Hi, schools and after-school clubs keep asking us for a robot that walks, because their pupils are bored with wheeled ones. I'd like a kit for a six-legged walking robot driven by three hobby servos, about 300 kits a year. It has to walk forwards, back away and turn on the spot, on classroom floors and thin carpet, for 20 minutes at a time. Feet should lift at least 10 mm. It should carry a 50 g experiment on its back.

The lessons are already written around an Arduino Uno R3 (68.6 x 53.3 mm) and an HC-SR04 ultrasonic sensor (45 x 20 mm board), so it carries both. The sensor looks forwards and the USB socket stays reachable. Schools have AAA cells and chargers, so run it on those, at 6 V nominal at most and about 5 W when walking. Cells must come out without tools, and one switch must cut all the drives. The storage trays take 260 x 260 mm and 100 mm of height, and the robot goes in however its legs happen to have stopped. Keep it under 450 g with cells, since it will get carried about by children.

We're a small laser-cutting shop with a bench drill and two people. We can't make moulds, and our sheet varies by 0.2 mm either way in thickness, so nothing may depend on exact sheet. The clubs build the kit themselves with screwdrivers, pliers, glue, a soldering iron and a small vice.

# The design

**1. What three servos must do**

I size for 450 g plus the 50 g load: 500 g, or 4.9 N. The robot must always stand on three feet, lift the other three, and drive its two sides separately so that it can turn on the spot.

One servo for the front pair, one for the rear pair and one to tilt would walk, but the sides could not move in opposite directions. So one servo rocks the middle pair of legs about the long axis, and each rear servo swings a rear leg. A flat link carries that swing to the front leg on the same side. Pressing one middle foot down lifts both corner feet on its side. The robot then stands on that middle foot and the two opposite corner feet.

The middle feet are 103.5 mm from the centre line and the corner feet about 112 mm. A middle foot therefore carries 4.9 × 112 / 215.5 = 2.55 N, taken as 2.6 N. The corner feet share 2.3 N, and I allow 1.6 N on one if the weight sits off centre.

**2. Rocking the body with a small servo**

Lifting takes 2.6 N × 103.5 mm = 0.27 N m at the rocker. Sideways scrub on carpet, at a friction of 0.6 and 20 mm below the pivot, brings it to 0.30 N m. A metal-gear micro servo stalls at 0.18 N m, so a horn screwed straight to the rocker fails. At 45° it would also swing too far, because the rocker meets the links at about 11°.

Instead, a 4 mm brass pin on the horn, 5.5 mm from the shaft, works a fork in the rocker. The pin is 24.9 mm above the rocker's pivot, so the ratio is 24.9 / 5.5 = 4.5 at the centre, and it rises towards the ends. The servo gives 0.30 / 4.5 = 0.067 N m. With friction I estimate 0.08, against 0.09 lasting. The pin carries 300 / 24.9 = 12 N.

Servo travel of 45° each way tilts the rocker 8.3° and presses a foot down 103.5 × sin 8.3° = 15 mm. The rocker then passes about 2 mm from the links. The fork reverses the motion, so the program's rocker commands must be mirrored.

**3. Keeping the rocker square**

Both middle legs are one outline, cut twice and spaced 6 mm apart. The two plates turn on a 4 × 12 mm steel dowel pressed into an acetal block that hangs through the lower deck. Acrylic would be likely to crack around a press fit and around tapping screws in its edge. Their pivot holes are reamed to 4.05 mm, since play here is multiplied at the feet.

At x = 25 mm the pair is 11.6 mm deep and 6 mm thick in all. Stress is 2.6 × 79 / (6 × 11.6² / 6) = 1.5 MPa.

**4. Swinging four legs with two servos**

Each rear hip is a plastic-gear micro servo under the lower deck, shaft up. The leg's upward load presses its flanges against the deck instead of pulling on the screws.

The front hips have no motor. A plain screw as axle would let the nut's tightness set the friction. So the arm and four rings are bonded into a hub that turns on a brass sleeve, and the screw clamps only sleeve, washer and deck. The 16 mm sleeve and 0.5 mm washer exceed five sheets of 3.2 mm by 0.5 mm, before bond lines. With 2.8 mm sheet the float is 2.5 mm.

The links are 125 mm between holes, equal to the hip spacing, so front and rear legs stay parallel. Their pins sit 20 mm from the hips.

The middle feet cannot swing, so the body yaws about the planted one and the corner feet scrub:
- Scrub: 2 × 0.7 N × 62.5 / 216 = 0.4 N, which at 75 mm is 0.03 N m.
- Front pivot drag: about 0.02 N m.
- Total: 0.05 N m with the legs square, against 0.08 lasting and 0.16 at stall. At 35° the feet's arcs raise the scrub to 2 × 0.7 × 75 × sin 35° = 60 N mm, and the total to the full 0.08, so walking uses only about 23° each way.

Swing is limited to 35° each way. There the corner and middle legs are still about 5 mm apart, screw heads included.

**5. Legs from sheet that varies**

Decks, legs, rocker and links are 3 mm cast acrylic, which the laser cuts to a finished edge. The arms are 3 mm PETG. Each corner leg is two plates in a cross-lap with a flat arm. The slots are 3.4 mm wide, so 2.8 to 3.2 mm sheet enters freely, and epoxy fills the play. A snap fit would depend on exact thickness.

The arm is the most stressed piece. On a front leg it is weakest at the unused horn-screw hole 5.5 mm out, where 6.8 mm of width remains: 1.6 × 69.5 / (6.8 × 3² / 6) = 11 MPa, or 12.5 MPa in 2.8 mm sheet. The hole's edge about doubles that, to 25 MPa. PETG yields at about 50 MPa, so single steps are safe, but fatigue isn't covered. In acrylic a drop may break it there, and broken acrylic can cut a child. PETG is much tougher, though it bends about half as far again. Its bond, its flex, long walking and a drop have to be tested. The leg plates and rocker are still acrylic, so they must pass the drop too, or change to PETG.

**6. Decks, cells and electronics**

The rocker servo stands on end with its flanges in both decks, which sets the 25 mm gap. An acetal plate holds it, so the drive can be run and adjusted before the top deck goes on.

The cells hang under the nose, opposite the Uno and hip servos at the tail. Four NiMH cells give 4.8 V and four alkalines 6 V. Three would starve the servos, and five NiMH cells would keep to 6 V but take 6 V × 1 A = 6 W. Four NiMH cells are over 2 V short of the 7 V that the Uno's input needs, so a step-up module on the shield feeds it 7.8 V while the cells sag.

A resettable fuse (1.9 A hold, 3.9 A trip) sits between the middle cells. Three stalled servos draw 3 A, which may not trip it, so it mainly guards against shorts. A jammed leg could heat its servo until it burns a child. The guard against that is missed so far: each servo's supply on the shield must get its own resettable fuse, which trips when the servo stalls and holds while it walks. A stalled servo draws 1 A from 4.8 V, as 4.8 Ω would, so a fuse of 0.5 Ω takes 0.5 / 5.3 = 9% of its torque, nearly all that the rocker servo has in hand. The rating has to be found by test.

No lead crosses a moving joint. Hip leads run round the deck edges. Notches in the servo plate keep two other leads clear of the fork.

**7. Making**

- Acrylic pieces and PETG arms: laser cut in one pass. The rocker's pivot hole is cut small, then opened and reamed.
- Acetal block and servo plate: laser-cut outlines, drilled in one shared jig.
- Shield: two-layer board with soldered headers and converter.
- Bought: servos, Uno, sensor, converter, holder, switch, brass standoffs, pillars and sleeves, and steel screws.

**8. Assembly and service**

1. Screw up the leg plates and bond them to the arms. Bond the front hubs on a waxed mandrel.
2. Press in the dowel and close the rocker around its block.
3. Fit hip servos, switch, pillars and Uno to the lower deck.
4. Lower in the rocker, then its servo plate, pin into fork. Screw both from below.
5. Add holder, shield, sensor and keepers.
6. Centre the hip servos, then fit legs and links.
7. Plug in and tie the leads, then close the top deck.

Holes of 4 mm in the top deck let a slim screwdriver reach the hip screws. Cells unclip from below, and only NiMH cells may go in.

**9. Check against the brief**

- Tray: met. 235 mm wide, about 227 mm long at full swing, under 83 mm high over the leads, or under 93 mm if it stops with a middle leg pressed down.
- Mass: to be weighed. The estimate is about 415 g with cells, only 8% under 450 g and without the servo fuses.
- 50 g load: to be tested with the servo fuses in. By calculation the robot carries it on the centre line, but the rocker servo has only about a tenth in hand, and its fuse takes nearly all of that. The deck has no mount for it, so it must be taped down between the window and the sensor's plug.
- 10 mm foot lift: to be tested. Geometry gives 15 mm. Hub and fork play leave about 12 mm at the front feet, before arm flex and servo play.
- Walking and turning: to be tested. Yaw and scrub make the path weave.
- 20 minutes: to be tested. 1 A for 20 minutes uses 0.33 Ah.
- 6 V and 5 W: voltage met, power to be tested. NiMH gives 4.8 V × 1 A = 4.8 W, but the 1 A is an estimate and must be measured walking; alkalines could take it to 6 W, so the kit is specified for NiMH cells only, and its instructions must say so.
- Uno, USB, sensor, tool-free cells: met. The USB socket stands 4.5 mm out from the deck's edge, between the two rear pillars.
- Single switch: it breaks the cells' red lead and so cuts all drives, but three stalled servos and the converter draw more than its rated 3 A. A stronger switch must go in.
- Sheet variation: met, with more float in the front hips on thin sheet.
- 300 a year without moulds: met, at 6 kits a week of 30 laser-cut pieces each. Club assembly: to be tested, as the hubs and the shield need care. The kit must also bring the hubs' mandrel and a 1.5 mm hexagon key for the rocker's crank screw, which aren't in the model yet.

Weak spots are the hip servos' plastic bushes, which take 1.6 × 75 = 120 N mm of bending, and the rocker's bearing, only 12 mm long, which takes the middle foot's drag. Both need a wear run at 500 g before release; if play grows, the hips need ball-bearing servos and the rocker a longer bearing.

The model below doesn't have the servo fuses or the stronger switch yet, and they hold up its release.

design.py (build123d, millimetres) builds the pieces and their assembly, and ends with product, the parts list, where each made piece names the folder of its shop programs. Its other words: bodies: what moves as one, the first standing still; joins: how the copies of a body hold; joints: a tree, each at 0 in the pose drawn; holds_by: the pair that keeps a setting, or hand, or load; stops: copies that meet at the end of a range; loops: pins that close a linkage; cables: drawn only; order: each copy with the way it comes from, and how far; show: about six seconds of the product at work; along: threaded on before the wire is fixed; in_place: wound, tied or threaded where it sits; yearly: how many are made in a year; spec: the ratings, loads, sizes and flows of such a product; drives: what moves each axis; balances: it walks, flies, swims or balances. Part 1 of 2:

FILE: design.py
"""Three-servo hexapod walking kit in laser-cut acrylic, with arms of PETG. The nose points to -y, the robot's left is +x."""
import math
from itertools import accumulate

from build123d import *


# ---- Sheet and hardware
SHEET, SHEET_PLAY = 3, 0.4  # gauged on receipt, 2.8 to 3.2; a slot for the sheet is wider by the play
M3_HOLE, M2_HOLE, TAPPING_HOLE = 3.2, 2.2, 2.3
NUT_H, SMALL_NUT_H, NUT_COLLAR = 2.4, 1.6, 0.6
STANDOFF_AF, DECK_GAP, STUD = 4.7, 25, 6
LEG_GAP = 6
SLOT_PLAY, LEAD_IN = 0.2, 0.4
RELIEF_R, RELIEF_INSET = 0.8, 0.4  # in the corners of loaded slots
PIVOT_PLAY = 0.2
PCB, PITCH, PIN, PIN_HOLE, CONTACT = 1.6, 2.54, 0.64, 1.0, 0.6

# ---- Levels above the floor
BELLY_Z = 30
DECK_Z = BELLY_Z + SHEET
TOP_Z = DECK_Z + DECK_GAP
RINGS = 4
ARM_Z = DECK_Z + RINGS * SHEET
ARM_TOP = ARM_Z + SHEET
LINK_Z = ARM_TOP + NUT_H

# ---- Axes
REAR_HIP_X, FRONT_HIP_X, HIP_Y = 37.5, 36, 62.5
CRANK = 20
HIP_SWING, ROCK_SWING = 35, 45  # servo commands of 55 to 125 and of 45 to 135 degrees
LEFT_POSE = -2.5

# ---- Front hips: arm and rings are bonded into one hub, which turns on a brass sleeve; the screw clamps only sleeve, washer and deck
# The sleeve is as long as a hub of the thickest sheet, and the washer adds room for its bond lines and end float; 1.6 N on the foot drags 0.02 N m
SLEEVE_D, SLEEVE_BORE, SLEEVE_L = 4, 3.1, (RINGS + 1) * (SHEET + SHEET_PLAY / 2)
WASHER_D, WASHER_T = 6, 0.5
HUB_BORE, FOOT_RING_BORE = SLEEVE_D + PIVOT_PLAY, WASHER_D + 2 * PIVOT_PLAY

# ---- Micro servos: the origin is on the shaft, in the flanges' upper face
SERVO_L, SERVO_W, SERVO_NOSE = 22.6, 12.2, 5.9
SERVO_MID = SERVO_L / 2 - SERVO_NOSE
FLANGE_T, FLANGE_HOLES = 2.5, 28
SPLINE_D, SPLINE_ROOT, SPLINE_TEETH = 4.8, 4.4, 20
HORN_H, HORN_HUB, HORN_BLADE, HORN_FLOOR, HORN_TIP = 5.2, 6.8, 2, 1, 2.4
HORN_SCREWS = (5.5, 11)
FLANGE_L, OUTLET_UP = 32, 2
# base: the case under the flanges; lid, tower, reach (the horn's face): above them; socket: the spline's length in the horn; screw: the shaft's thread
HIP_SERVO = dict(base=14, lid=4.5, tower=9.3, reach=ARM_Z - BELLY_Z, socket=2.6, screw=(2, 0.4))
ROCKER_SERVO = dict(base=18.5, lid=3.5, tower=7.4, reach=13.7, socket=3, screw=(2.5, 0.45))  # the MG90S, 32.5 to the spline's tip

# ---- Rocker drive: a pin on the servo's horn works a fork in the rocker, whose keel is pivoted under the deck, 4.5 to 1
# The servo's 30 degrees set a middle foot 11 down, and its 45 degrees 15
# The fork turns the rocker against the servo, so the program's rocker commands are mirrored: the high one lifts the right side
ROCKER_SERVO_Z = TOP_Z + SHEET - FLANGE_L / 2  # it stands on end, its upper flange flush with the top deck
SHAFT_Z, FLANGE_SCREW_Z = ROCKER_SERVO_Z + SERVO_MID, ROCKER_SERVO_Z - FLANGE_HOLES / 2
THROW, FORK_PIN_D, FORK_PIN_L, HORN_GAP = HORN_SCREWS[0], 4, 4, 0.6
FORK_TOP, FORK_ROOT = 50.5, SHAFT_Z - THROW - 0.4
ROCKER_Z = 20
ROCKER_TILT = math.degrees(math.atan2(THROW * math.sin(math.radians(ROCK_SWING)), SHAFT_Z - ROCKER_Z - THROW * math.cos(math.radians(ROCK_SWING))))
ROCKER_HALF = LEG_GAP / 2 + SHEET
FLANGE_Y = -ROCKER_HALF - HORN_GAP - ROCKER_SERVO["reach"]
DOWEL_D, DOWEL_SEAT, DOWEL_BEARING = 4, 3.95, 4.05  # pressed into the block; both rocker plates turn on it
SHIM_D, SHIM_BORE, SHIM_T = 8, 4.1, 0.3

# ---- Pivot block and servo plate, one half of each: (distance from the centre line, height); each has a tenon and two screws in the lower deck
BLOCK_T, TENON_HALF, BLOCK_SCREW_X, PILOT_D, PILOT_DEPTH = 5, 10, 14, 1.7, 7  # acetal sheet, 4.75 to 5.25
KEEL_HALF = 5.5
KEEL_TIP = [(KEEL_HALF, ROCKER_Z - KEEL_HALF / 2), (KEEL_HALF / 2, ROCKER_Z - KEEL_HALF)]
EAR_HALF, EAR_TOP = 18, DECK_Z + PILOT_DEPTH
PLATE_HALF, PLATE_FOOT, PLATE_Y, PLATE_PILOT_DEPTH = 20, 28.3, FLANGE_Y + BLOCK_T / 2, 8
SERVO_SLOT = SERVO_W + 0.3
GUIDE_X, GUIDE_W, GUIDE_DEPTH = 14.3, 5.6, 2  # notches that hold the leads up, clear of the fork

# ---- Decks
DECK_HALF, DECK_CORNER = 46.5, 1.5
TOP_WAIST = (18, -8.2, 5.8)  # half width, front and rear of the notches
LOWER_WAIST = (26, -7.5, 7.5)
KEEL_WINDOW = (17, 13.4)
NOSE = [(17.5, -56.5), (29, -68), (38.5, -68), (DECK_HALF, -60), (DECK_HALF, -14)]
NOTCH_MOUTH = 39
TAIL = [(DECK_HALF, 11), (DECK_HALF, 72), (41, 78), (36, 79), (31.5, 83.8), (27.5, 83.8), (22, 78.3)]
PILLARS = [(s * x, y) for x, y in ((28, -HIP_Y), (41.5, -21), (41.5, 21), (29.5, 80)) for s in (-1, 1)]
WINDOW = [(-30, 11.5), (15, 11.5), (17, 13), (27, 13), (27, 62.5), (-17, 62.5), (-17, 69.5), (-30, 69.5), (-30, 57.5), (-34.5, 57.5), (-34.5, 27), (-30, 27)]
LEAD_HOLE, LEAD_HOLE_Y = (11, 13.6), -38.2
DRIVER_HOLE = 4
BLOCK_SCREWS = [(s * BLOCK_SCREW_X, y) for y in (0, PLATE_Y) for s in (-1, 1)]
SCREW_ROOM, SCREW_ROOM_Y = (6, 14.6), FLANGE_Y + 2.6  # for the flange screw and its nut
BELLY_TIE_AT, BELLY_TIE_SPAN = (19, 22), 8

# ---- Arms, links and corner legs: (distance from the hip, height)
ARM_W, PADDLE_W, NECK_END, PADDLE_START, ARM_END, PADDLE_ROUND = 9, 17.6, 28, 36, 53.5, 2
LAP = 48  # where the slots of arm and leg plates meet; black epoxy fills their play, so that no jaw is sprung
PACKING_START, PACKING_W, PACKING_T = 37, 17.2, 2
LINK_W = 8
LINK_L = math.hypot(2 * HIP_Y, REAR_HIP_X - FRONT_HIP_X)
JAW_TIP, JAW_Z = 41, ARM_Z - SHEET_PLAY
LEG_JAW = [(50, 40.6), (JAW_TIP, 41.6), (JAW_TIP, JAW_Z), (LAP, JAW_Z), (LAP, ARM_TOP)]
LEG_OUTLINE = [(41.5, ARM_TOP), (44.8, 57), (57.3, 58), (59.3, 63.8), (66.3, 60.5), (79.6, 35), (77.5, 0), (72.8, 0), (64.6, 42), (57, 46.3)]
LEG_HOLES = [(48.3, 53.5), (64, 57), (75.2, 32.3), (74.8, 5.3)]
EDGE_ROUND = 0.6

# ---- Rocker, one half: (distance from the centre line, height)
ROCKER_CROWN = [(18, FORK_TOP)]
ROCKER_LEG = [(38, 46.7), (47, 38.5), (65.2, 38.5), (75, 52), (98.5, 52), (101.5, 58.5), (107.3, 53.5), (113.8, 28),
              (106.2, 0), (100.8, 0), (100.8, 29.5), (91.5, 36), (73, 36), (66, 27), (38, 27)]
ROCKER_KEEL = [(25, 37.6), (9, 37.6), (KEEL_HALF, 34.6), *KEEL_TIP]  # clears the deck at full tilt
HUB_STANDOFF = (14, 46)  # also keeps the block upright until it is screwed down
ROCKER_HOLES = [(s * x, z) for s in (-1, 1) for x, z in (HUB_STANDOFF, (73.7, 43.2), (102, 51.2), (109.2, 26.2), (104.1, 4.3))]

# ---- Controller, to the Arduino Uno R3 standard: (from the socket edge, from the power header's edge)
UNO_L, UNO_W, UNO_REAR, UNO_SPACER = 68.6, 53.3, 76.5, 3
UNO_Z = DECK_Z + UNO_SPACER
SOCKET_H, STRIP_H = 8.5, 2.5


def on_uno(u, v):
    return (v - UNO_W / 2, UNO_REAR - u)


UNO_OUTLINE = [on_uno(*p) for p in ((0, 0), (66, 0), (66, 2.5), (UNO_L, 5.1), (UNO_L, 37.8), (66, 40.4), (66, 51.8), (64.5, UNO_W), (0, UNO_W))]
UNO_SCREWS = [on_uno(*p) for p in ((13.97, 2.54), (66.04, 7.62), (66.04, 35.56))]
UNO_SPARE_HOLE = on_uno(15.24, 50.8)
POWER_ROW, ANALOG_ROW, LOW_ROW, HIGH_ROW = on_uno(36.83, 2.54), on_uno(57.15, 2.54), on_uno(54.61, 50.8), on_uno(30.23, 50.8)
USB_AT, JACK_AT, CHIP_AT = on_uno(1.7, 38.1), on_uno(4.5, 7.6), on_uno(46, 16.5)
UNO_PARTS = [(on_uno(7, 18), (6.5, 3.5, 1.6)), (on_uno(4, 27.5), (3.2, 4.5, 1)), (on_uno(19, 26), (11, 4, 3.5)), (on_uno(6, 49), (6, 6, 2.5))]  # regulator, fuse, crystal, reset
UNO_CAPACITORS = [on_uno(18.3, 9), on_uno(24.9, 9)]

# ---- Shield: each header is (centre, pins across, pins along)
SHIELD_X, SHIELD_Y, SHIELD_CORNER = (-30, 27), (9, 64), 1.5
SHIELD_Z = UNO_Z + PCB + SOCKET_H + STRIP_H
SHIELD_TOP = SHIELD_Z + PCB
PORT_X, SERVO_PORT_Y, DISPLAY_X = 7, 34, 17
HEADERS = {"power": (POWER_ROW, 1, 8), "analog": (ANALOG_ROW, 1, 6), "low": (LOW_ROW, 1, 8), "high": (HIGH_ROW, 1, 10),
           "servos": ((PORT_X, SERVO_PORT_Y), 3, 3), "analog port": ((-8, 16), 3, 3),
           "rear port": ((PORT_X, 48), 3, 6), "front port": ((PORT_X, 24.5), 3, 3), "sensor": ((-3.5, 24), 4, 1),
           "parallel": ((DISPLAY_X, 43), 2, 7), "serial": ((DISPLAY_X, 22), 2, 3), "power port": ((-27.5, POWER_ROW[1]), 1, 8),
           "converter": ((-5, 28.5), 4, 1)}
CONVERTER_W, CONVERTER_L, COIL = 13, 15, (5, 5, 1.8)  # low enough to pass under the tied leads
TERMINAL_AT, TERMINAL_PITCH, TERMINAL_HOLE = (-24.2, 57), 5.08, 1.3
TERMINAL_D, TERMINAL_H, TERMINAL_ENTRY = 7.5, 10, 3
CLAMP_W, CLAMP_H, CLAMP_SCREW_D, CLAMP_TOP = 3.6, 5.5, 3.4, 9.2  # the cages under the terminal's screws
SERVO_PLUG_H, SENSOR_PLUG_H, WIRE_ENTRY, PIN_STANDS = 14, 12, 1.7, 6

# ---- Range sensor, to the HC-SR04's sizes
SENSOR_L, SENSOR_H, SENSOR_Y = 45, 20, -47.5
CAN_D, CAN_L, CAN_CENTRES, CAN_RIM, CAN_DEPTH = 16, 12, 26, 1.5, 4
SENSOR_Z = DECK_Z + CAN_D / 2
SENSOR_PIN_UP, SENSOR_PIN_BACK = 8.5, 4.2
SENSOR_SLOT = PCB + 0.6  # the board stands in the lower deck, and two keepers under the top deck hook over its upper edge
KEEPER_X, KEEPER_FRONT, KEEPER_BACK, KEEPER_HOOK = 18.5, 3, 13, 1.8  # from the board's front face
KEEPER_TAB_AT, KEEPER_TAB = 8, 6

# ---- Holder for four AAA cells (IEC R03), and slide switch
HOLDER_L, HOLDER_W, HOLDER_H, HOLDER_FLOOR, HOLDER_END, HOLDER_Y = 52, 44.8, 8.6, 1.1, 1.4, -30.7
HOLDER_Z = BELLY_Z - SMALL_NUT_H - NUT_COLLAR
HOLDER_SCREWS = [(s * 14, HOLDER_Y) for s in (-1, 1)]
CELL_D, CELL_L, BAY_D, CELL_PITCH, STUD_H = 10.3, 44.3, 10.6, 10.8, 0.8
CLIP_X, CLIP_BARB, RIVET_D, RIVET_HEAD = 18, 0.3, 2, 0.6
FUSE_TAB, FUSE_BODY = (15, 4, 0.2), (9, 4.4, 0.8)
TAPE_L, TAPE_T = 42, 0.3
SWITCH_AT, SWITCH_L, SWITCH_W, SWITCH_H, SWITCH_EAR, SWITCH_TRAVEL, KNOB = (-5.5, 73), 12, 8, 6, 0.6, 3, 3
SWITCH_HOLES = 18
SWITCH_SCREWS = [(SWITCH_AT[0] + s * SWITCH_HOLES / 2, SWITCH_AT[1] - 1) for s in (-1, 1)]

WIRE_D, FAN_L = 1.1, 20
UP = (Align.CENTER, Align.CENTER, Align.MIN)
DOWN = (Align.CENTER, Align.CENTER, Align.MAX)

REAR_HIPS = [(s * REAR_HIP_X, HIP_Y) for s in (-1, 1)]
FRONT_HIPS = [(s * FRONT_HIP_X, -HIP_Y) for s in (-1, 1)]
SERVO_SCREWS = [(x, y - SERVO_MID + s * FLANGE_HOLES / 2) for x, y in REAR_HIPS for s in (-1, 1)]


def both_sides(half):
    """A half outline at +x, closed by its mirror image."""
    return half + [(-x, y) for x, y in reversed(half)]


def outline(points, radius):
    """A flat outline with all its corners rounded."""
    if sum(a[0] * b[1] - b[0] * a[1] for a, b in zip(points, points[1:] + points[:1])) < 0:
        points = points[::-1]
    with BuildSketch(mode=Mode.PRIVATE) as flat:
        Polygon(*points, align=None)
        fillet(flat.vertices(), radius)
    return flat.sketch


def deck_outline(waist, front, rear):
    return outline(both_sides([*NOSE, (NOTCH_MOUTH, front), (waist, front), (waist, rear), (NOTCH_MOUTH, rear), *TAIL]), DECK_CORNER)


def lap_reliefs(middle, way):
    """Centres of the two reliefs at the end of a lap's slot, which opens that way along x."""
    return [(LAP + way * RELIEF_INSET, middle + s * ((SHEET + SHEET_PLAY) / 2 - RELIEF_INSET)) for s in (-1, 1)]


def pin_grid(across, along):
    return [((i - (across - 1) / 2) * PITCH, (j - (along - 1) / 2) * PITCH) for j in range(along) for i in range(across)]


# ======== Laser-cut acrylic, and PETG for the arms

def make_lower_deck():
    with BuildPart() as deck:
        with BuildSketch():
            add(deck_outline(*LOWER_WAIST))
            with Locations(*PILLARS, *FRONT_HIPS, *UNO_SCREWS):
                Circle(M3_HOLE / 2, mode=Mode.SUBTRACT)
            with Locations(BELLY_TIE_AT), GridLocations(BELLY_TIE_SPAN, 0, 2, 1):
                Circle(M3_HOLE / 2, mode=Mode.SUBTRACT)
            with Locations(*BLOCK_SCREWS):
                Circle(TAPPING_HOLE / 2, mode=Mode.SUBTRACT)
            with Locations(*SERVO_SCREWS, *HOLDER_SCREWS, *SWITCH_SCREWS):
                Circle(M2_HOLE / 2, mode=Mode.SUBTRACT)
            with Locations(*[(x, y - SERVO_MID) for x, y in REAR_HIPS]):  # standard micro servo cut-out
                Rectangle(SERVO_W + 2 * SLOT_PLAY, SERVO_L + 2 * SLOT_PLAY, mode=Mode.SUBTRACT)
            RectangleRounded(*KEEL_WINDOW, DECK_CORNER, mode=Mode.SUBTRACT)
            with Locations((0, 0), (0, PLATE_Y)):  # mortises of the pivot block and the servo plate
                Rectangle(2 * TENON_HALF + SLOT_PLAY, BLOCK_T + SHEET_PLAY, mode=Mode.SUBTRACT)
            with Locations((0, FLANGE_Y - FLANGE_T / 2)):  # takes the rocker servo's lower flange
                Rectangle(SERVO_SLOT, FLANGE_T + SHEET_PLAY, mode=Mode.SUBTRACT)
            with Locations((0, SCREW_ROOM_Y)):
                RectangleRounded(*SCREW_ROOM, DECK_CORNER, mode=Mode.SUBTRACT)
            with Locations((0, SENSOR_Y + PCB / 2)):  # takes the sensor's board
                Rectangle(SENSOR_L + SHEET_PLAY, SENSOR_SLOT, mode=Mode.SUBTRACT)
            with Locations((0, SENSOR_Y + KEEPER_TAB_AT)), GridLocations(2 * KEEPER_X, 0, 2, 1):  # mortises of its keepers
                Rectangle(SHEET + SHEET_PLAY, KEEPER_TAB + SLOT_PLAY, mode=Mode.SUBTRACT)
        extrude(amount=SHEET)
    return deck.part


def make_top_deck():
    with BuildPart() as deck:
        with BuildSketch():
            add(deck_outline(*TOP_WAIST))
            add(outline(WINDOW, EDGE_ROUND), mode=Mode.SUBTRACT)
            with Locations(*PILLARS):
                Circle(M3_HOLE / 2, mode=Mode.SUBTRACT)
            with Locations(*REAR_HIPS, *FRONT_HIPS):  # a driver reaches the hip screws
                Circle(DRIVER_HOLE / 2, mode=Mode.SUBTRACT)
            with Locations((0, LEAD_HOLE_Y)):
                RectangleRounded(*LEAD_HOLE, EDGE_ROUND, mode=Mode.SUBTRACT)
            with Locations((0, FLANGE_Y - FLANGE_T / 2)):  # takes the rocker servo's upper flange
                Rectangle(SERVO_SLOT, FLANGE_T + SHEET_PLAY, mode=Mode.SUBTRACT)
        extrude(amount=SHEET)
    return deck.part


def make_arm():
    side = [(0, ARM_W / 2), (NECK_END, ARM_W / 2), (PADDLE_START, PADDLE_W / 2), (ARM_END, PADDLE_W / 2)]
    slots = [s * (LEG_GAP + SHEET) / 2 for s in (-1, 1)]
    with BuildPart() as arm:
        with BuildSketch() as flat:
            Polygon(*[(x, -y) for x, y in side], *reversed(side), align=None)
            fillet(flat.vertices().filter_by_position(Axis.X, NECK_END, PADDLE_START), ARM_W / 2)
            fillet(flat.vertices().group_by(Axis.X)[-1], PADDLE_ROUND)
            Circle(ARM_W / 2)
            with Locations(*[(LAP, y) for y in slots]):  # the leg's plates slide in here, with play on both sides
                Rectangle(ARM_END - LAP, SHEET + SHEET_PLAY, align=(Align.MIN, Align.CENTER), mode=Mode.SUBTRACT)
            chamfer([v for v in flat.vertices().group_by(Axis.X)[-1] if abs(v.Y) < LEG_GAP / 2 + SHEET + SHEET_PLAY], LEAD_IN)
            with Locations(*[at for y in slots for at in lap_reliefs(y, 1)]):
                Circle(RELIEF_R, mode=Mode.SUBTRACT)
            Circle(HUB_BORE / 2, mode=Mode.SUBTRACT)  # runs on a front hip's sleeve, and lets a rear hip's shaft screw pass
            with Locations((CRANK, 0)):
                Circle(M3_HOLE / 2, mode=Mode.SUBTRACT)
            with Locations(*[(r, 0) for r in HORN_SCREWS]):
                Circle(M2_HOLE / 2, mode=Mode.SUBTRACT)
        extrude(amount=SHEET)
    return arm.part


def make_leg_plate():
    with BuildPart() as plate:
        with BuildSketch() as flat:
            Polygon(*reversed(LEG_OUTLINE + LEG_JAW), align=None)
            fillet([v for v in flat.vertices() if abs(v.X - LAP) > 0.01], EDGE_ROUND)
            with Locations(*lap_reliefs((JAW_Z + ARM_TOP) / 2, -1)):
                Circle(RELIEF_R, mode=Mode.SUBTRACT)
            with Locations(*LEG_HOLES):
                Circle(M3_HOLE / 2, mode=Mode.SUBTRACT)
        extrude(amount=SHEET)
    return plate.part


def make_rocker_plate(bearing=DOWEL_BEARING):
    with BuildPart() as plate:
        with BuildSketch():
            add(outline(both_sides(ROCKER_CROWN + ROCKER_LEG + ROCKER_KEEL), DECK_CORNER))
            with Locations(*ROCKER_HOLES):
                Circle(M3_HOLE / 2, mode=Mode.SUBTRACT)
            with Locations((0, ROCKER_Z)):  # reamed
                Circle(bearing / 2, mode=Mode.SUBTRACT)
            with Locations((0, FORK_TOP)):  # the fork, open at the top, with a dab of silicone grease
                SlotCenterToCenter(2 * (FORK_TOP - FORK_ROOT), FORK_PIN_D + PIVOT_PLAY, rotation=90, mode=Mode.SUBTRACT)
        extrude(amount=SHEET)
        chamfer(plate.edges().filter_by(Axis.Z).filter_by_position(Axis.X, -FORK_PIN_D, FORK_PIN_D).group_by(Axis.Y)[-1], 2 * LEAD_IN)
    return plate.part


def make_link():
    with BuildPart() as link:
        with BuildSketch():
            SlotCenterToCenter(LINK_L, LINK_W)
            with GridLocations(LINK_L, 0, 2, 1):
                Circle(M3_HOLE / 2, mode=Mode.SUBTRACT)
        extrude(amount=SHEET)
    return link.part


def make_spacer_ring(bore=HUB_BORE):
    with BuildPart() as ring:
        with BuildSketch():
            Circle(ARM_W / 2)
            Circle(bore / 2, mode=Mode.SUBTRACT)
        extrude(amount=SHEET)
    return ring.part


def make_foot_ring():
    """The hub's lowest ring, which clears the washer under the sleeve."""
    return make_spacer_ring(FOOT_RING_BORE)


def make_sensor_keeper():
    """Drawn as (behind the front face of the sensor's board, height)."""
    top = SENSOR_Z + SENSOR_H / 2
    with BuildPart() as keeper:
        with BuildSketch() as flat:
            Polygon((PCB, DECK_Z), (KEEPER_BACK, DECK_Z), (KEEPER_BACK, TOP_Z), (-KEEPER_FRONT, TOP_Z), (-KEEPER_FRONT, top - KEEPER_HOOK),
                    (-SLOT_PLAY, top - KEEPER_HOOK), (-SLOT_PLAY, top + SLOT_PLAY / 2), (PCB, top + SLOT_PLAY / 2), align=None)
            chamfer([v for v in flat.vertices() if abs(v.Y - top + KEEPER_HOOK) < 0.01], LEAD_IN)
            with Locations((KEEPER_TAB_AT, DECK_Z)):
                Rectangle(KEEPER_TAB, SHEET, align=(Align.CENTER, Align.MAX))
            chamfer(flat.vertices().group_by(Axis.Y)[0], LEAD_IN)
        extrude(amount=SHEET)
    return keeper.part


# ======== Laser-cut and drilled acetal

def pilots(depth):
    """Holes for two tapping screws, up from the face that stands on the lower deck."""
    with BuildPart(mode=Mode.PRIVATE) as holes:
        with BuildSketch(Plane.XZ.offset(-DECK_Z)):
            with Locations((0, BLOCK_T / 2)), GridLocations(2 * BLOCK_SCREW_X, 0, 2, 1):
                Circle(PILOT_D / 2)
        extrude(amount=-depth)
    return holes.part


def make_pivot_block(drilled=True):
    half = [*reversed(KEEL_TIP), (TENON_HALF, BELLY_Z), (TENON_HALF, DECK_Z), (EAR_HALF, DECK_Z), (EAR_HALF, EAR_TOP)]
    with BuildPart() as block:  # hangs through the deck between the rocker's plates; its taper leads it into the mortise
        with BuildSketch() as flat:
            Polygon(*both_sides(half), align=None)
            fillet([v for v in flat.vertices() if abs(v.Y - DECK_Z) > 0.01], DECK_CORNER)
            if drilled:
                with Locations((0, ROCKER_Z)):
                    Circle(DOWEL_SEAT / 2, mode=Mode.SUBTRACT)
        extrude(amount=BLOCK_T)
        if drilled:
            add(pilots(PILOT_DEPTH), mode=Mode.SUBTRACT)
    return block.part


def make_servo_plate(drilled=True):
    half = [(TENON_HALF, PLATE_FOOT), (TENON_HALF, DECK_Z), (PLATE_HALF, DECK_Z), (PLATE_HALF, TOP_Z - SLOT_PLAY)]
    with BuildPart() as plate:  # the rocker servo's case lies in its gap, and the lower flange is bolted to its tenon
        with BuildSketch() as flat:
            Polygon(*both_sides(half), align=None)
            with Locations((0, ROCKER_SERVO_Z - SERVO_L / 2 - SLOT_PLAY / 2)):
                Rectangle(SERVO_SLOT, DECK_GAP, align=(Align.CENTER, Align.MIN), mode=Mode.SUBTRACT)
            with Locations((0, TOP_Z)), GridLocations(2 * GUIDE_X, 0, 2, 1):
                RectangleRounded(GUIDE_W, 2 * GUIDE_DEPTH, EDGE_ROUND, mode=Mode.SUBTRACT)
            chamfer(flat.vertices().group_by(Axis.Y)[0] + flat.vertices().group_by(Axis.Y)[-1], LEAD_IN)
            if drilled:
                with Locations((0, FLANGE_SCREW_Z)):
                    Circle(M2_HOLE / 2, mode=Mode.SUBTRACT)
        extrude(amount=BLOCK_T)
        if drilled:
            add(pilots(PLATE_PILOT_DEPTH), mode=Mode.SUBTRACT)
    return plate.part


# ======== Adhesive and tape

def make_leg_packing():
    """The bead of black epoxy under a paddle, whose underside is z = 0."""
    with BuildPart() as packing:
        with BuildSketch():
            with Locations(((PACKING_START + ARM_END) / 2, 0)):
                RectangleRounded(ARM_END - PACKING_START, PACKING_W, 2 * PADDLE_ROUND)
        extrude(amount=-PACKING_T)
        fillet(packing.edges().group_by(Axis.Z)[0], 0.6 * PACKING_T)
        with GridLocations(0, LEG_GAP + SHEET, 1, 2):  # it has run round the two jaws
            with Locations((JAW_TIP, 0, JAW_Z - ARM_Z)):
                Box(ARM_END - JAW_TIP, SHEET, PACKING_T, align=(Align.MIN, Align.CENTER, Align.MAX), mode=Mode.SUBTRACT)
            with Locations((LAP, 0, 0)):
                Box(ARM_END - LAP, SHEET, PACKING_T, align=(Align.MIN, Align.CENTER, Align.MAX), mode=Mode.SUBTRACT)
    return packing.part


def make_holder_tape():
    """Laid over the fuse, rivets and solder joints on the holder's end wall (z = 0) and round its lower edge; y = 0 is the height of the rivets."""
    above, below, under = HOLDER_FLOOR + BAY_D / 2, FUSE_BODY[1] / 2 + TAPE_T, RIVET_HEAD + WIRE_D
    with BuildPart() as tape:
        with BuildSketch(Plane.YZ):
            Polygon((-below, -HOLDER_END), (above - HOLDER_H, -HOLDER_END), (above - HOLDER_H, 0), (above, 0), (above, under + TAPE_T), (-below, under + TAPE_T), align=None)
        extrude(amount=TAPE_L / 2, both=True)
        Box(3 * CELL_PITCH + 2 * RIVET_D + SLOT_PLAY, FUSE_BODY[1], under, align=UP, mode=Mode.SUBTRACT)
        with GridLocations(3 * CELL_PITCH, 0, 2, 1):  # the two leads come out at its upper edge
            Box(WIRE_D + SLOT_PLAY, above, under, align=(Align.CENTER, Align.MIN, Align.MIN), mode=Mode.SUBTRACT)
    return tape.part


# ======== Shield

def make_shield_board():
    with BuildPart() as board:
        with BuildSketch():
            with Locations((sum(SHIELD_X) / 2, sum(SHIELD_Y) / 2)):
                RectangleRounded(SHIELD_X[1] - SHIELD_X[0], SHIELD_Y[1] - SHIELD_Y[0], SHIELD_CORNER)
            with Locations(*[(x + dx, y + dy) for (x, y), across, along in HEADERS.values() for dx, dy in pin_grid(across, along)]):
                Circle(PIN_HOLE / 2, mode=Mode.SUBTRACT)
            with Locations(TERMINAL_AT), GridLocations(TERMINAL_PITCH, 0, 2, 1):
                Circle(TERMINAL_HOLE / 2, mode=Mode.SUBTRACT)
        extrude(amount=PCB)
    return board.part


def make_pin_header(across, along, shrouded=False):
    """2.54 mm header standing on z = 0, its tails through the board."""
    with BuildPart() as header:
        if shrouded:  # DIN 41651 box header
            Box(8.8, along * PITCH + 7.6, 8.8, align=UP)
            with Locations((0, 0, STRIP_H)):
                Box(6.4, along * PITCH + 5.4, 8.8, align=UP, mode=Mode.SUBTRACT)
                Box(8.8, 4.5, 8.8, align=(Align.MAX, Align.CENTER, Align.MIN), mode=Mode.SUBTRACT)
        else:
            Box(across * PITCH, along * PITCH, STRIP_H, align=UP)
        with Locations(*[(x, y, -3) for x, y in pin_grid(across, along)]):
            Box(PIN, PIN, 3 + STRIP_H + PIN_STANDS, align=UP)
    return header.part


def make_socket_strip(across, along, height):
    """2.54 mm socket; its contacts open at the top."""
    with BuildPart() as strip:
        Box(across * PITCH, along * PITCH, height, align=UP)
        with Locations(*[(x, y, height) for x, y in pin_grid(across, along)]):
            Box(CONTACT, CONTACT, 7, align=DOWN, mode=Mode.SUBTRACT)
    return strip.part


def make_plug(ways, height):
    """2.54 mm crimp housing; each wire enters at z = 0 and runs to its contact on the pin."""
    with BuildPart() as plug:
        add(make_socket_strip(ways, 1, height))
        with Locations(*pin_grid(ways, 1)):
            Box(WIRE_ENTRY, WIRE_ENTRY, height - PIN_STANDS, align=UP, mode=Mode.SUBTRACT)
    return plug.part


def make_converter():
    """Step-up module on its row of four pins, its board toward +y."""
    with BuildPart() as converter:
        Box(4 * PITCH, PITCH, STRIP_H, align=UP)
        with Locations((0, -PITCH / 2, STRIP_H)):
            Box(CONVERTER_W, CONVERTER_L, PCB, align=(Align.CENTER, Align.MIN, Align.MIN))
        with Locations((0, CONVERTER_L / 2, STRIP_H + PCB)):
            Box(*COIL, align=UP)
        with Locations(*[(x, y, -3) for x, y in pin_grid(4, 1)]):
            Box(PIN, PIN, 3 + STRIP_H + PCB + 0.4, align=UP)
    return converter.part


def make_terminal():
    with BuildPart() as terminal:
        with BuildSketch(Plane.YZ):
            Polygon((-TERMINAL_D / 2, 0), (TERMINAL_D / 2, 0), (TERMINAL_D / 2, 6.5), (2.6, TERMINAL_H), (-2.6, TERMINAL_H), (-TERMINAL_D / 2, 6.5), align=None)
        extrude(amount=TERMINAL_PITCH, both=True)
        with GridLocations(TERMINAL_PITCH, 0, 2, 1):
            Box(CLAMP_W, CLAMP_W, CLAMP_H, align=UP, mode=Mode.SUBTRACT)
            Cylinder(CLAMP_W / 2 - 0.05, TERMINAL_H, align=UP, mode=Mode.SUBTRACT)  # screw wells
            with Locations((0, TERMINAL_D / 2, TERMINAL_ENTRY)):
                Box(3, 6, 3, mode=Mode.SUBTRACT)
            with Locations((0, -TERMINAL_D / 2, TERMINAL_H - 0.5)):  # slits in the sloping face
                Box(0.6, 2.8, 1.5, align=DOWN, mode=Mode.SUBTRACT)
        with Locations((0, 0, TERMINAL_H)):  # groove between the poles
            Box(0.4, TERMINAL_D, 0.4, align=DOWN, mode=Mode.SUBTRACT)
    return terminal.part


def make_terminal_clamp():
    """One pole of the terminal: solder pin, cage and slotted screw."""
    with BuildPart() as clamp:
        Box(CLAMP_W, CLAMP_W, CLAMP_H, align=UP)
        Cylinder(0.5, 3.5, align=DOWN)
        Cylinder(CLAMP_SCREW_D / 2, CLAMP_TOP, align=UP)
        with Locations((0, 0, CLAMP_TOP)):
            Box(CLAMP_SCREW_D, 0.6, 0.8, align=DOWN, mode=Mode.SUBTRACT)
        with Locations((0, TERMINAL_D / 2, TERMINAL_ENTRY)):
            Box(2.4, 6, 2.4, mode=Mode.SUBTRACT)
    return clamp.part


# ======== Bought hardware

def make_pan_screw(d, length, head_d, head_h, point=0):
    """ISO 7045 pan head with a cross recess; with a point, a tapping screw."""
    tip = (0.2, point) if point else (0.38 * d, 0.12 * d)
    with BuildPart() as screw:
        with BuildSketch(Plane.XZ):
            with BuildLine():
                Polyline((0.28 * head_d, head_h), (0, head_h), (0, -length), (tip[0], -length), (d / 2, tip[1] - length), (d / 2, 0), (head_d / 2, 0), (head_d / 2, 0.4 * head_h))
                TangentArc((head_d / 2, 0.4 * head_h), (0.28 * head_d, head_h), tangent=(0, 1))
            make_face()
        revolve(axis=Axis.Z)
        for plane in (Plane.XZ, Plane.YZ):
            with BuildSketch(plane):
                Polygon((-0.12 * d, 0.3 * head_h), (0.12 * d, 0.3 * head_h), (0.5 * d, head_h), (-0.5 * d, head_h), align=None)
            extrude(amount=0.11 * d, both=True, mode=Mode.SUBTRACT)
    return screw.part


def make_button_screw(d, length, head_d, head_h, key):
    """ISO 7380 button head with a hexagon socket."""
    with BuildPart() as screw:
        with BuildSketch(Plane.XZ):
            with BuildLine():
                Polyline((0.2 * head_d, head_h), (0, head_h), (0, -length), (0.38 * d, -length), (d / 2, 0.12 * d - length), (d / 2, 0), (head_d / 2, 0), (head_d / 2, 0.15 * head_h))
                RadiusArc((head_d / 2, 0.15 * head_h), (0.2 * head_d, head_h), -head_d / 2)
            make_face()
        revolve(axis=Axis.Z)
        with BuildSketch(Plane.XY.offset(head_h)):
            RegularPolygon(key / 2, 6, major_radius=False)
        extrude(amount=-0.7 * head_h, mode=Mode.SUBTRACT)
    return screw.part


def make_dowel(d, length):
    with BuildPart() as dowel:  # ISO 2338
        Cylinder(d / 2, length, align=UP)
        chamfer(dowel.edges().filter_by(GeomType.CIRCLE), LEAD_IN)
    return dowel.part


def make_nut(d, flats, height):
    with BuildPart() as nut:
        with BuildSketch():
            RegularPolygon(flats / 2, 6, major_radius=False)
        extrude(amount=height)
        with BuildSketch(Plane.XZ):
            Polygon((d / 2, 0), (flats / 2 - 0.05, 0), (0.6 * flats, 0.2 * height), (0.6 * flats, 0.8 * height), (flats / 2 - 0.05, height), (d / 2, height), align=None)
        revolve(axis=Axis.Z, mode=Mode.INTERSECT)
    return nut.part


def make_small_lock_nut():
    with BuildPart() as nut:  # ISO 10511 M2
        add(make_nut(2, 4, SMALL_NUT_H))
        with Locations((0, 0, SMALL_NUT_H)):
            Cone(1.9, 1.6, NUT_COLLAR, align=UP)
        Hole(1)
    return nut.part


def make_standoff():
    with BuildPart() as standoff:
        with BuildSketch():
            RegularPolygon(STANDOFF_AF / 2, 6, major_radius=False)
            Circle(1.5, mode=Mode.SUBTRACT)
        extrude(amount=LEG_GAP)
    return standoff.part


def make_pillar():
    with BuildPart() as pillar:
        with BuildSketch():
            RegularPolygon(STANDOFF_AF / 2, 6, major_radius=False, rotation=30)
        extrude(amount=DECK_GAP)
        Cylinder(1.5, STUD, align=DOWN)
        chamfer(pillar.edges().sort_by(Axis.Z)[0], 0.3)
        with Locations((0, 0, DECK_GAP)):
            Cylinder(1.5, STUD + 1, align=DOWN, mode=Mode.SUBTRACT)
    return pillar.part


def make_bush(outside, bore, length):
    """A washer, shim or round spacer."""
    with BuildPart() as bush:
        Cylinder(outside / 2, length, align=UP)
        Hole(bore / 2)
    return bush.part


# ======== Bought units

def spline():
    """The standard 4.8 mm micro servo spline."""
    with BuildSketch(mode=Mode.PRIVATE) as star:
        Polygon(*[((SPLINE_ROOT if k % 2 else SPLINE_D) / 2 * math.cos(math.pi * k / SPLINE_TEETH),
                   (SPLINE_ROOT if k % 2 else SPLINE_D) / 2 * math.sin(math.pi * k / SPLINE_TEETH)) for k in range(2 * SPLINE_TEETH)], align=None)
    return star.sketch


def make_servo_case(base, lid, tower, **shaft):
    bottom = -FLANGE_T - base
    with BuildPart() as case:
        with Locations((SERVO_MID, 0, bottom)):
            Box(SERVO_L, SERVO_W, lid - bottom, align=UP)
        fillet(case.edges().filter_by(Axis.Z), 0.8)
        for seam in (bottom + 4, -FLANGE_T - 1.5):  # seams of the three-part case
            with BuildSketch(Plane.XY.offset(seam)):
                with Locations((SERVO_MID, 0)):
                    Rectangle(SERVO_L, SERVO_W)
                    RectangleRounded(SERVO_L - 0.4, SERVO_W - 0.4, 0.8, mode=Mode.SUBTRACT)
            extrude(amount=0.3, mode=Mode.SUBTRACT)
        with Locations((-SERVO_NOSE, 0, bottom + OUTLET_UP)):  # outlet of the lead
            Box(0.6, 3 * WIRE_D + 0.7, WIRE_D + 0.5, mode=Mode.SUBTRACT)
        with BuildSketch():  # forked flanges
            with Locations((SERVO_MID, 0)):
                RectangleRounded(FLANGE_L, SERVO_W, 0.8)
                with GridLocations(FLANGE_HOLES, 0, 2, 1):
                    Circle(M2_HOLE / 2, mode=Mode.SUBTRACT)
                with GridLocations(FLANGE_L, 0, 2, 1):
                    Rectangle(FLANGE_L - FLANGE_HOLES, 1.1, mode=Mode.SUBTRACT)
        extrude(amount=-FLANGE_T)
        with BuildSketch(Plane.XY.offset(lid)):  # gear tower
            Circle(SERVO_NOSE - 0.1)
            with Locations((SERVO_NOSE, 0)):
                Circle(2.8)
        extrude(amount=tower - lid)
        with Locations((0, 0, tower)):  # output bush
            Cylinder(SPLINE_D / 2 + 0.04, 5, align=DOWN, mode=Mode.SUBTRACT)
    return case.part


def make_servo_shaft(tower, reach, socket, screw, **case):
    seat = reach - HORN_H
    with BuildPart() as shaft:
        with Locations((0, 0, tower - 5)):
            Cylinder(SPLINE_D / 2, seat - tower + 5, align=UP)
        with BuildSketch(Plane.XY.offset(seat)):
            add(spline())
        extrude(amount=socket)
        with BuildSketch(Plane.XZ):  # the teeth are chamfered to find the horn
            with Locations((SPLINE_D / 2, seat + socket)):
                Polygon((-0.3, 0), (0.1, -0.4), (0.1, 0), align=None)
        revolve(axis=Axis.Z, mode=Mode.SUBTRACT)
        with Locations((0, 0, seat + socket)):
            Cylinder(screw[0] / 2, 5, align=DOWN, mode=Mode.SUBTRACT)
    return shaft.part


def make_horn(socket, screw, **case):
    """Single-arm horn, its holes opened to M2; z = 0 is the face that bears on the arm."""
    tip = HORN_SCREWS[-1]
    with BuildPart() as horn:
        with BuildSketch():
            Polygon((0, -3), (tip, -HORN_TIP), (tip, HORN_TIP), (0, 3), align=None)
            with Locations((tip, 0)):
                Circle(HORN_TIP)
            with Locations(*[(r, 0) for r in HORN_SCREWS]):
                Circle(M2_HOLE / 2, mode=Mode.SUBTRACT)
        extrude(amount=-HORN_BLADE)
        Cylinder(HORN_HUB / 2, HORN_H, align=DOWN)
        with BuildSketch(Plane.XY.offset(-HORN_H)):
            add(spline())
        extrude(amount=socket, mode=Mode.SUBTRACT)
        CounterBoreHole((screw[0] + SLOT_PLAY) / 2, screw[0] + SLOT_PLAY, HORN_H - socket - HORN_FLOOR)
    return horn.part


def make_controller():
    with BuildPart() as board:
        with BuildSketch():
            Polygon(*UNO_OUTLINE, align=None)
            with Locations(*UNO_SCREWS, UNO_SPARE_HOLE):
                Circle(M3_HOLE / 2, mode=Mode.SUBTRACT)
        extrude(amount=PCB)
        for at, size in UNO_PARTS:
            with Locations((*at, PCB)):
                Box(*size, align=UP)
        with Locations(*[(*at, PCB) for at in UNO_CAPACITORS]):
            Cylinder(3.1, 5.4, align=UP)
    return board.part


def make_usb_socket():
    with BuildPart() as socket:  # USB type B
        Box(12, 16, 11, align=UP)
        with BuildSketch(Plane.XZ.offset(-8)):
            Polygon((-4.2, 1.6), (4.2, 1.6), (4.2, 7.8), (2.7, 9.4), (-2.7, 9.4), (-4.2, 7.8), align=None)
            with Locations((0, 5.4)):
                Rectangle(5.6, 3.2, mode=Mode.SUBTRACT)
        extrude(amount=9, mode=Mode.SUBTRACT)
    return socket.part


def make_power_jack():
    with BuildPart() as jack:  # 5.5 x 2.1 barrel jack
        with BuildSketch(Plane.XZ):
            Rectangle(9, 6.5, align=(Align.CENTER, Align.MIN))
            with Locations((0, 6.5)):
                Circle(4.2)
        extrude(amount=6.5, both=True)
        with Locations((0, 5, 0)):
            Box(9, 3, 11, align=UP)
        with BuildSketch(Plane.XZ.offset(-6.5)):
            with Locations((0, 6.5)):
                Circle(3.15)
                Circle(1, mode=Mode.SUBTRACT)
        extrude(amount=10, mode=Mode.SUBTRACT)
    return jack.part


def make_processor():
    with BuildPart() as chip:  # DIP-28 in its socket
        Box(10, 35.5, 3.5, align=UP)
        Box(7, 34.5, 7.5, align=UP)
    return chip.part


def make_sensor_board():
    """Front face on z = 0, header edge at +y; the pins stand behind it and point to +y."""
    with BuildPart() as board:
        with BuildSketch():
            Rectangle(SENSOR_L, SENSOR_H)
            with GridLocations(40, 16, 2, 2):
                Circle(1, mode=Mode.SUBTRACT)
        extrude(amount=-PCB)
        with Locations((0, 0, -PCB)), GridLocations(14, 0, 3, 1):  # driver, controller and amplifier chips
            Box(4, 9, 1.6, align=DOWN)
        with Locations((0, SENSOR_PIN_UP, -PCB)):
            Box(4 * PITCH, PITCH, 2.2, align=DOWN)
        with Locations(*[(x, SENSOR_PIN_UP, 1) for x, _ in pin_grid(4, 1)]):
            Box(PIN, PIN, SENSOR_PIN_BACK + 1, align=DOWN)
        with Locations(*[(x, SENSOR_PIN_UP - PIN / 2, -SENSOR_PIN_BACK) for x, _ in pin_grid(4, 1)]):
            Box(PIN, 7, PIN, align=(Align.CENTER, Align.MIN, Align.CENTER))
    return board.part


def make_transducer():
    with BuildPart() as can:
        Cylinder(CAN_D / 2, CAN_L, align=UP)
        fillet(can.edges().sort_by(Axis.Z)[-1], 0.5)
        with Locations((0, 0, CAN_L)):
            Cylinder(CAN_D / 2 - CAN_RIM, CAN_DEPTH, align=DOWN, mode=Mode.SUBTRACT)
    return can.part


def make_transducer_screen():
    with BuildPart() as screen:  # wire mesh round the resonator cone
        Cylinder(CAN_D / 2 - CAN_RIM, CAN_DEPTH - 0.6, align=UP)
        with Locations((0, 0, CAN_DEPTH - 0.6)):
            Cone(1, 3.5, 1.5, align=DOWN, mode=Mode.SUBTRACT)
    return screen.part


def make_crystal():
    with BuildPart() as crystal:
        with BuildSketch():
            SlotOverall(10, 3.6)
        extrude(amount=3.5)
    return crystal.part


def make_cell_holder():
    """Its back on z = 0; the cells lie along x in cradles under it."""
    with BuildPart() as holder:
        Box(HOLDER_L, HOLDER_W, HOLDER_H, align=DOWN)
        fillet(holder.edges().filter_by(Axis.Z), 1)
        with Locations((0, 0, -HOLDER_FLOOR - BAY_D / 2)), GridLocations(0, CELL_PITCH, 1, 4):
            Cylinder(BAY_D / 2, HOLDER_L - 2 * HOLDER_END, rotation=(0, 90, 0), mode=Mode.SUBTRACT)
            Cylinder(RIVET_D / 2, HOLDER_L, rotation=(0, 90, 0), mode=Mode.SUBTRACT)
        with Locations((0, 0, -HOLDER_FLOOR - BAY_D / 2)):  # the cradles are open, but for a clip near each end
            Box(2 * CLIP_X, 3 * CELL_PITCH + BAY_D, BAY_D, align=DOWN, mode=Mode.SUBTRACT)
            with GridLocations(0, CELL_PITCH, 1, 4):
                Box(HOLDER_L - 2 * HOLDER_END, CELL_D - 2 * CLIP_BARB, CELL_D, align=DOWN, mode=Mode.SUBTRACT)
        with Locations((0, 0, -HOLDER_H)):  # finger notches
            Box(15, HOLDER_W, 3.3, align=UP, mode=Mode.SUBTRACT)
        with Locations(*[(x, 0, -HOLDER_FLOOR) for x, _ in HOLDER_SCREWS]):
            Cylinder(2.5, HOLDER_H, align=DOWN, mode=Mode.SUBTRACT)
            Cylinder(M2_HOLE / 2, HOLDER_FLOOR, align=UP, mode=Mode.SUBTRACT)
    return holder.part


def make_contact_stud():
    """Riveted through the holder's end wall, whose inner face is z = 0."""
    with BuildPart() as stud:
        Cylinder(2.7, STUD_H, align=UP)
        Cylinder(RIVET_D / 2, HOLDER_END, align=DOWN)
        with Locations((0, 0, -HOLDER_END)):
            Cylinder(RIVET_D, RIVET_HEAD, align=DOWN)
    return stud.part


def make_contact_spring():
    fitted = HOLDER_L - 2 * HOLDER_END - CELL_L - 2 * STUD_H
    with BuildPart() as spring:  # conical coil on its rivet, 7 long when free
        add(make_contact_stud())
        with Locations((0, 0, STUD_H)):
            Cone(2.7, 1.9, fitted, align=UP)
            Cone(2.1, 1.3, fitted, align=UP, mode=Mode.SUBTRACT)
    return spring.part


def make_cell():
    with BuildPart() as cell:
        Cylinder(CELL_D / 2, CELL_L - 1.2, align=UP)
        chamfer(cell.edges().filter_by(GeomType.CIRCLE), 0.4)
        Cylinder(1.85, CELL_L, align=UP)
    return cell.part


def make_fuse():
    with BuildPart() as fuse:  # polymer strap between nickel tabs
        Box(*FUSE_TAB, align=UP)
        Box(*FUSE_BODY, align=UP)
    return fuse.part


def make_switch():
    """Its back on z = 0, the knob's slot toward +y."""
    with BuildPart() as switch:
        Box(SWITCH_L, SWITCH_W, SWITCH_H, align=DOWN)
        with BuildSketch():
            with Locations((0, SWITCH_SCREWS[0][1] - SWITCH_AT[1])):
                SlotCenterToCenter(SWITCH_HOLES, 5)
                with GridLocations(SWITCH_HOLES, 0, 2, 1):
                    Circle(M2_HOLE / 2, mode=Mode.SUBTRACT)
        extrude(amount=-SWITCH_EAR)
        with Locations((0, SWITCH_W / 2, -SWITCH_H / 2)):
            Box(KNOB + SWITCH_TRAVEL, 6, KNOB + 0.1, mode=Mode.SUBTRACT)
        with Locations((0, -SWITCH_W / 2, -SWITCH_H / 2)), GridLocations(4, 0, 3, 1):  # solder lugs
            Box(1.5, 5, 0.5)
    return switch.part


def make_switch_knob():
    with BuildPart() as knob:
        Box(KNOB, 7, KNOB)
    return knob.part


def make_cable_tie(length, width):
    """Drawn up round a bundle of that size, its head toward +x."""
    with BuildPart() as tie:
        with BuildSketch():
            RectangleRounded(length + 1.8, width + 1.8, 1.4)
            with Locations((length / 2 + 2, 0)):
                Rectangle(3, 3.6)
            RectangleRounded(length, width, 0.5, mode=Mode.SUBTRACT)
        extrude(amount=1.25, both=True)
    return tie.part


# ======== Where the links lie

HIPS = [REAR_HIPS[0], FRONT_HIPS[0], REAR_HIPS[1], FRONT_HIPS[1]]  # right rear, right front, left rear, left front
HEADINGS = [180, 180, LEFT_POSE, LEFT_POSE]
LEGS = [Pos(x, y) * Rot(0, 0, a) for (x, y), a in zip(HIPS, HEADINGS)]
OUTWARD = [[math.cos(math.radians(a)), math.sin(math.radians(a)), 0] for a in HEADINGS]
PINS = [(x + CRANK * out[0], y + CRANK * out[1]) for (x, y), out in zip(HIPS, OUTWARD)]
LINKS = [Pos((a[0] + b[0]) / 2, (a[1] + b[1]) / 2, LINK_Z) * Rot(0, 0, math.degrees(math.atan2(b[1] - a[1], b[0] - a[0]))) for a, b in (PINS[:2], PINS[2:])]
FORWARD, BACKWARD, FLIPPED = Rot(90, 0, 0), Rot(-90, 0, 0), Rot(180, 0, 0)
HANGING = FLIPPED * Rot(0, 0, 30)

PLATES = [Pos(0, -LEG_GAP / 2) * FORWARD, Pos(0, LEG_GAP / 2 + SHEET) * FORWARD]
POSTS = [leg * Pos(r, 0, z) for leg in LEGS for r, z in LEG_HOLES] + [Pos(x, 0, z) for x, z in ROCKER_HOLES]
HIP_SERVOS = [Pos(x, y, BELLY_Z) * Rot(0, 0, -90) for x, y in REAR_HIPS]
ROCKER_MOUNT = Location(Plane((0, FLANGE_Y, SHAFT_Z), x_dir=(0, 0, -1), z_dir=(0, 1, 0)))
HORNS = [LEGS[0] * Pos(0, 0, ARM_Z), LEGS[2] * Pos(0, 0, ARM_Z), ROCKER_MOUNT * Pos(0, 0, ROCKER_SERVO["reach"])]
SENSOR = Pos(0, SENSOR_Y, SENSOR_Z) * FORWARD
CELL_Z = HOLDER_Z - HOLDER_FLOOR - BAY_D / 2
BAY_Y = [HOLDER_Y + (k - 1.5) * CELL_PITCH for k in range(4)]
BAYS = [Pos(0, y, CELL_Z) * Rot(0, 90 if k % 2 else -90, 0) for k, y in enumerate(BAY_Y)]
BAY_HALF = HOLDER_L / 2 - HOLDER_END
PLUG_Z = SHIELD_TOP + STRIP_H
SERVO_PLUGS = [(PORT_X, SERVO_PORT_Y + k * PITCH, PLUG_Z + SERVO_PLUG_H) for k in (-1, 0, 1)]  # right, rocker, left
SENSOR_PLUGS = [(*HEADERS["sensor"][0], PLUG_Z + SENSOR_PLUG_H), (0, SENSOR_Y + SENSOR_PIN_BACK, SENSOR_Z + SENSOR_PIN_UP + PITCH / 2 + SENSOR_PLUG_H)]
KNOB_AT = (SWITCH_AT[0] + SWITCH_TRAVEL / 2, SWITCH_AT[1] + SWITCH_W / 2 + 0.5, BELLY_Z - SWITCH_H / 2)
TIE_X, TIE_Y, TIE_Z, LAYER = -14, 43, 60.6, WIRE_D + 0.1
BELLY_BUNDLE = SHEET + WIRE_D + 0.3
RIVET_X = HOLDER_L / 2 + RIVET_HEAD


def horn_floor(servo):
    """Where the shaft screw's head bears, from the horn's face."""
    return Pos(0, 0, servo["socket"] + HORN_FLOOR - HORN_H)


def on_shield(name):
    return Pos(*HEADERS[name][0], SHIELD_TOP)


def under_shield(name):
    return Pos(*HEADERS[name][0], SHIELD_Z) * FLIPPED


def on_controller(at):
    return Pos(*at, UNO_Z + PCB)


if __name__ == "__main__":
    arm, leg_plate, rocker_plate, link, ring, packing = make_arm(), make_leg_plate(), make_rocker_plate(), make_link(), make_spacer_ring(), make_leg_packing()
    standoff, pillar = make_standoff(), make_pillar()
    foot_ring, keeper = make_foot_ring(), make_sensor_keeper()
    spacer, shim = make_bush(5.5, M3_HOLE, UNO_SPACER), make_bush(SHIM_D, SHIM_BORE, SHIM_T)
    sleeve, washer = make_bush(SLEEVE_D, SLEEVE_BORE, SLEEVE_L), make_bush(WASHER_D, M3_HOLE, WASHER_T)
    screw, deck_screw, board_screw, link_pin, pivot_screw = (make_pan_screw(3, length, 5.6, 2.4) for length in (5, 6, 12, 12, 25))
    shaft_screw, pin_screw, horn_screw, small_screw, servo_screw, holder_screw = (make_pan_screw(2, length, 4, 1.6) for length in (5, 5, 8, 8, 12, 10))
    block_screw = make_pan_screw(2.2, 9.5, 4.2, 1.8, point=1.8)
    nut, small_lock_nut = make_nut(3, 5.5, NUT_H), make_small_lock_nut()
    hip_servo, hip_shaft, hip_horn = make_servo_case(**HIP_SERVO), make_servo_shaft(**HIP_SERVO), make_horn(**HIP_SERVO)
    socket_8, strip_8, header_9 = make_socket_strip(1, 8, SOCKET_H), make_pin_header(1, 8), make_pin_header(3, 3)
    servo_plug, sensor_plug = make_plug(3, SERVO_PLUG_H), make_plug(4, SENSOR_PLUG_H)
    transducer, screen, clamp = make_transducer(), make_transducer_screen(), make_terminal_clamp()
    cell, contact_spring, contact_stud = make_cell(), make_contact_spring(), make_contact_stud()

    assembly = Compound(children=[
        Pos(0, 0, BELLY_Z) * make_lower_deck(),  # Lower deck-1
        Pos(0, 0, TOP_Z) * make_top_deck(),  # Top deck-1
        *[Pos(x, y, DECK_Z) * pillar for x, y in PILLARS],  # Pillar
        *[leg * Pos(0, 0, ARM_Z) * arm for leg in LEGS],  # Arm
        *[leg * Pos(0, 0, ARM_Z) * packing for leg in LEGS],  # Leg packing
        *[leg * side * leg_plate for leg in LEGS for side in PLATES],  # Leg plate
        *[side * rocker_plate for side in PLATES],  # Rocker plate
        *[post * Pos(0, LEG_GAP / 2) * FORWARD * standoff for post in POSTS],  # Standoff
        *[post * Pos(0, -LEG_GAP / 2 - SHEET) * FORWARD * screw for post in POSTS],  # Screw
        *[post * Pos(0, LEG_GAP / 2 + SHEET) * BACKWARD * screw for post in POSTS],  # Screw
        *[Pos(x, y, TOP_Z + SHEET) * deck_screw for x, y in PILLARS],  # Deck screw
        *[place * link for place in LINKS],  # Link
        *[Pos(x, y, LINK_Z + SHEET + PIVOT_PLAY) * link_pin for x, y in PINS],  # Link pin
        *[Pos(x, y, DECK_Z + k * SHEET) * ring for x, y in FRONT_HIPS for k in range(1, RINGS)],  # Spacer ring
        *[Pos(x, y, DECK_Z) * foot_ring for x, y in FRONT_HIPS],  # Foot ring
        *[Pos(x, y, DECK_Z) * washer for x, y in FRONT_HIPS],  # Pivot washer
        *[Pos(x, y, DECK_Z + WASHER_T) * sleeve for x, y in FRONT_HIPS],  # Pivot sleeve
        *[Pos(x, y, DECK_Z + WASHER_T + SLEEVE_L) * pivot_screw for x, y in FRONT_HIPS],  # Pivot screw
        *[Pos(x, y, BELLY_Z) * HANGING * nut for x, y in PILLARS + FRONT_HIPS],  # Lock nut
        *[Pos(x, y, BELLY_Z) * HANGING * nut for x, y in UNO_SCREWS],  # Lock nut
        *[leg * Pos(CRANK, 0, ARM_TOP) * nut for leg in LEGS],  # Lock nut
        *[leg * Pos(CRANK, 0, ARM_Z) * FLIPPED * nut for leg in LEGS],  # Lock nut
        Pos(0, ROCKER_HALF, ROCKER_Z) * FORWARD * make_dowel(DOWEL_D, 2 * ROCKER_HALF),  # Rocker dowel-1
        *[Pos(0, y, ROCKER_Z) * FORWARD * shim for y in (-BLOCK_T / 2, BLOCK_T / 2 + SHIM_T)],  # Shim
        Pos(0, BLOCK_T / 2) * FORWARD * make_pivot_block(),  # Pivot block-1
        Pos(0, PLATE_Y + BLOCK_T / 2) * FORWARD * make_servo_plate(),  # Servo plate-1
        *[Pos(x, y, BELLY_Z) * FLIPPED * block_screw for x, y in BLOCK_SCREWS],  # Block screw
        *[place * hip_servo for place in HIP_SERVOS],  # Hip servo
        *[place * Pos(0, 0, -HIP_SERVO["reach"]) * hip_shaft for place in HORNS[:2]],  # Hip servo shaft
        *[place * hip_horn for place in HORNS[:2]],  # Hip horn
        ROCKER_MOUNT * make_servo_case(**ROCKER_SERVO),  # Rocker servo-1
        ROCKER_MOUNT * make_servo_shaft(**ROCKER_SERVO),  # Rocker servo shaft-1
        HORNS[2] * make_horn(**ROCKER_SERVO),  # Rocker horn-1
        HORNS[2] * Pos(THROW, 0) * make_bush(FORK_PIN_D, 2, FORK_PIN_L),  # Fork pin-1
        HORNS[2] * Pos(THROW, 0, -HORN_BLADE) * FLIPPED * pin_screw,  # Pin screw-1
        HORNS[2] * horn_floor(ROCKER_SERVO) * make_button_screw(2.5, 5, 4.7, 1.4, 1.5),  # Crank screw-1
        *[place * horn_floor(HIP_SERVO) * shaft_screw for place in HORNS[:2]],  # Shaft screw
        *[place * Pos(r, 0, SHEET) * horn_screw for place in HORNS[:2] for r in HORN_SCREWS],  # Horn screw
        *[Pos(x, y, DECK_Z) * servo_screw for x, y in SERVO_SCREWS],  # Servo screw
        Pos(0, FLANGE_Y - FLANGE_T, FLANGE_SCREW_Z) * FORWARD * servo_screw,  # Servo screw-5
        *[Pos(x, y, DECK_Z) * small_screw for x, y in SWITCH_SCREWS],  # Small screw
        *[Pos(x, y, HOLDER_Z - HOLDER_FLOOR) * FLIPPED * holder_screw for x, y in HOLDER_SCREWS],  # Holder screw
        *[place * Pos(r, 0, -HORN_BLADE) * HANGING * small_lock_nut for place in HORNS[:2] for r in HORN_SCREWS],  # Small lock nut
        *[Pos(x, y, BELLY_Z - FLANGE_T) * FLIPPED * small_lock_nut for x, y in SERVO_SCREWS],  # Small lock nut
        *[Pos(x, y, BELLY_Z - SWITCH_EAR) * HANGING * small_lock_nut for x, y in SWITCH_SCREWS],  # Small lock nut
        *[Pos(x, y, z) * small_lock_nut for z in (DECK_Z, HOLDER_Z) for x, y in HOLDER_SCREWS],  # Small lock nut
        Pos(0, FLANGE_Y + BLOCK_T, FLANGE_SCREW_Z) * BACKWARD * small_lock_nut,  # Small lock nut-15
        Pos(*SWITCH_AT, BELLY_Z) * make_switch(),  # Switch-1
        Pos(*KNOB_AT) * make_switch_knob(),  # Switch knob-1
        Pos(0, HOLDER_Y, HOLDER_Z) * make_cell_holder(),  # Cell holder-1
        *[bay * Pos(0, 0, -BAY_HALF) * contact_spring for bay in BAYS],  # Contact spring
        *[bay * Pos(0, 0, BAY_HALF) * FLIPPED * contact_stud for bay in BAYS],  # Contact stud
        *[bay * Pos(0, 0, BAY_HALF - STUD_H - CELL_L) * cell for bay in BAYS],  # Cell
        Pos(RIVET_X, HOLDER_Y, CELL_Z) * Location(Plane.YZ) * make_fuse(),  # Fuse-1
        Pos(HOLDER_L / 2, HOLDER_Y, CELL_Z) * Location(Plane.YZ) * make_holder_tape(),  # Holder tape-1
        *[Pos(x, y, DECK_Z) * spacer for x, y in UNO_SCREWS],  # Board spacer
        *[on_controller(at) * board_screw for at in UNO_SCREWS],  # Board screw
        Pos(0, 0, UNO_Z) * make_controller(),  # Controller-1
        on_controller(USB_AT) * make_usb_socket(),  # USB socket-1
        on_controller(JACK_AT) * make_power_jack(),  # Power jack-1
        on_controller(CHIP_AT) * make_processor(),  # Processor-1
        on_controller(ANALOG_ROW) * make_socket_strip(1, 6, SOCKET_H),  # Six way socket-1
        *[on_controller(at) * socket_8 for at in (POWER_ROW, LOW_ROW)],  # Eight way socket
        on_controller(HIGH_ROW) * make_socket_strip(1, 10, SOCKET_H),  # Ten way socket-1
        Pos(0, 0, SHIELD_Z) * make_shield_board(),  # Shield board-1
        under_shield("analog") * make_pin_header(1, 6),  # Six pin strip-1
        *[under_shield(name) * strip_8 for name in ("power", "low")],  # Eight pin strip
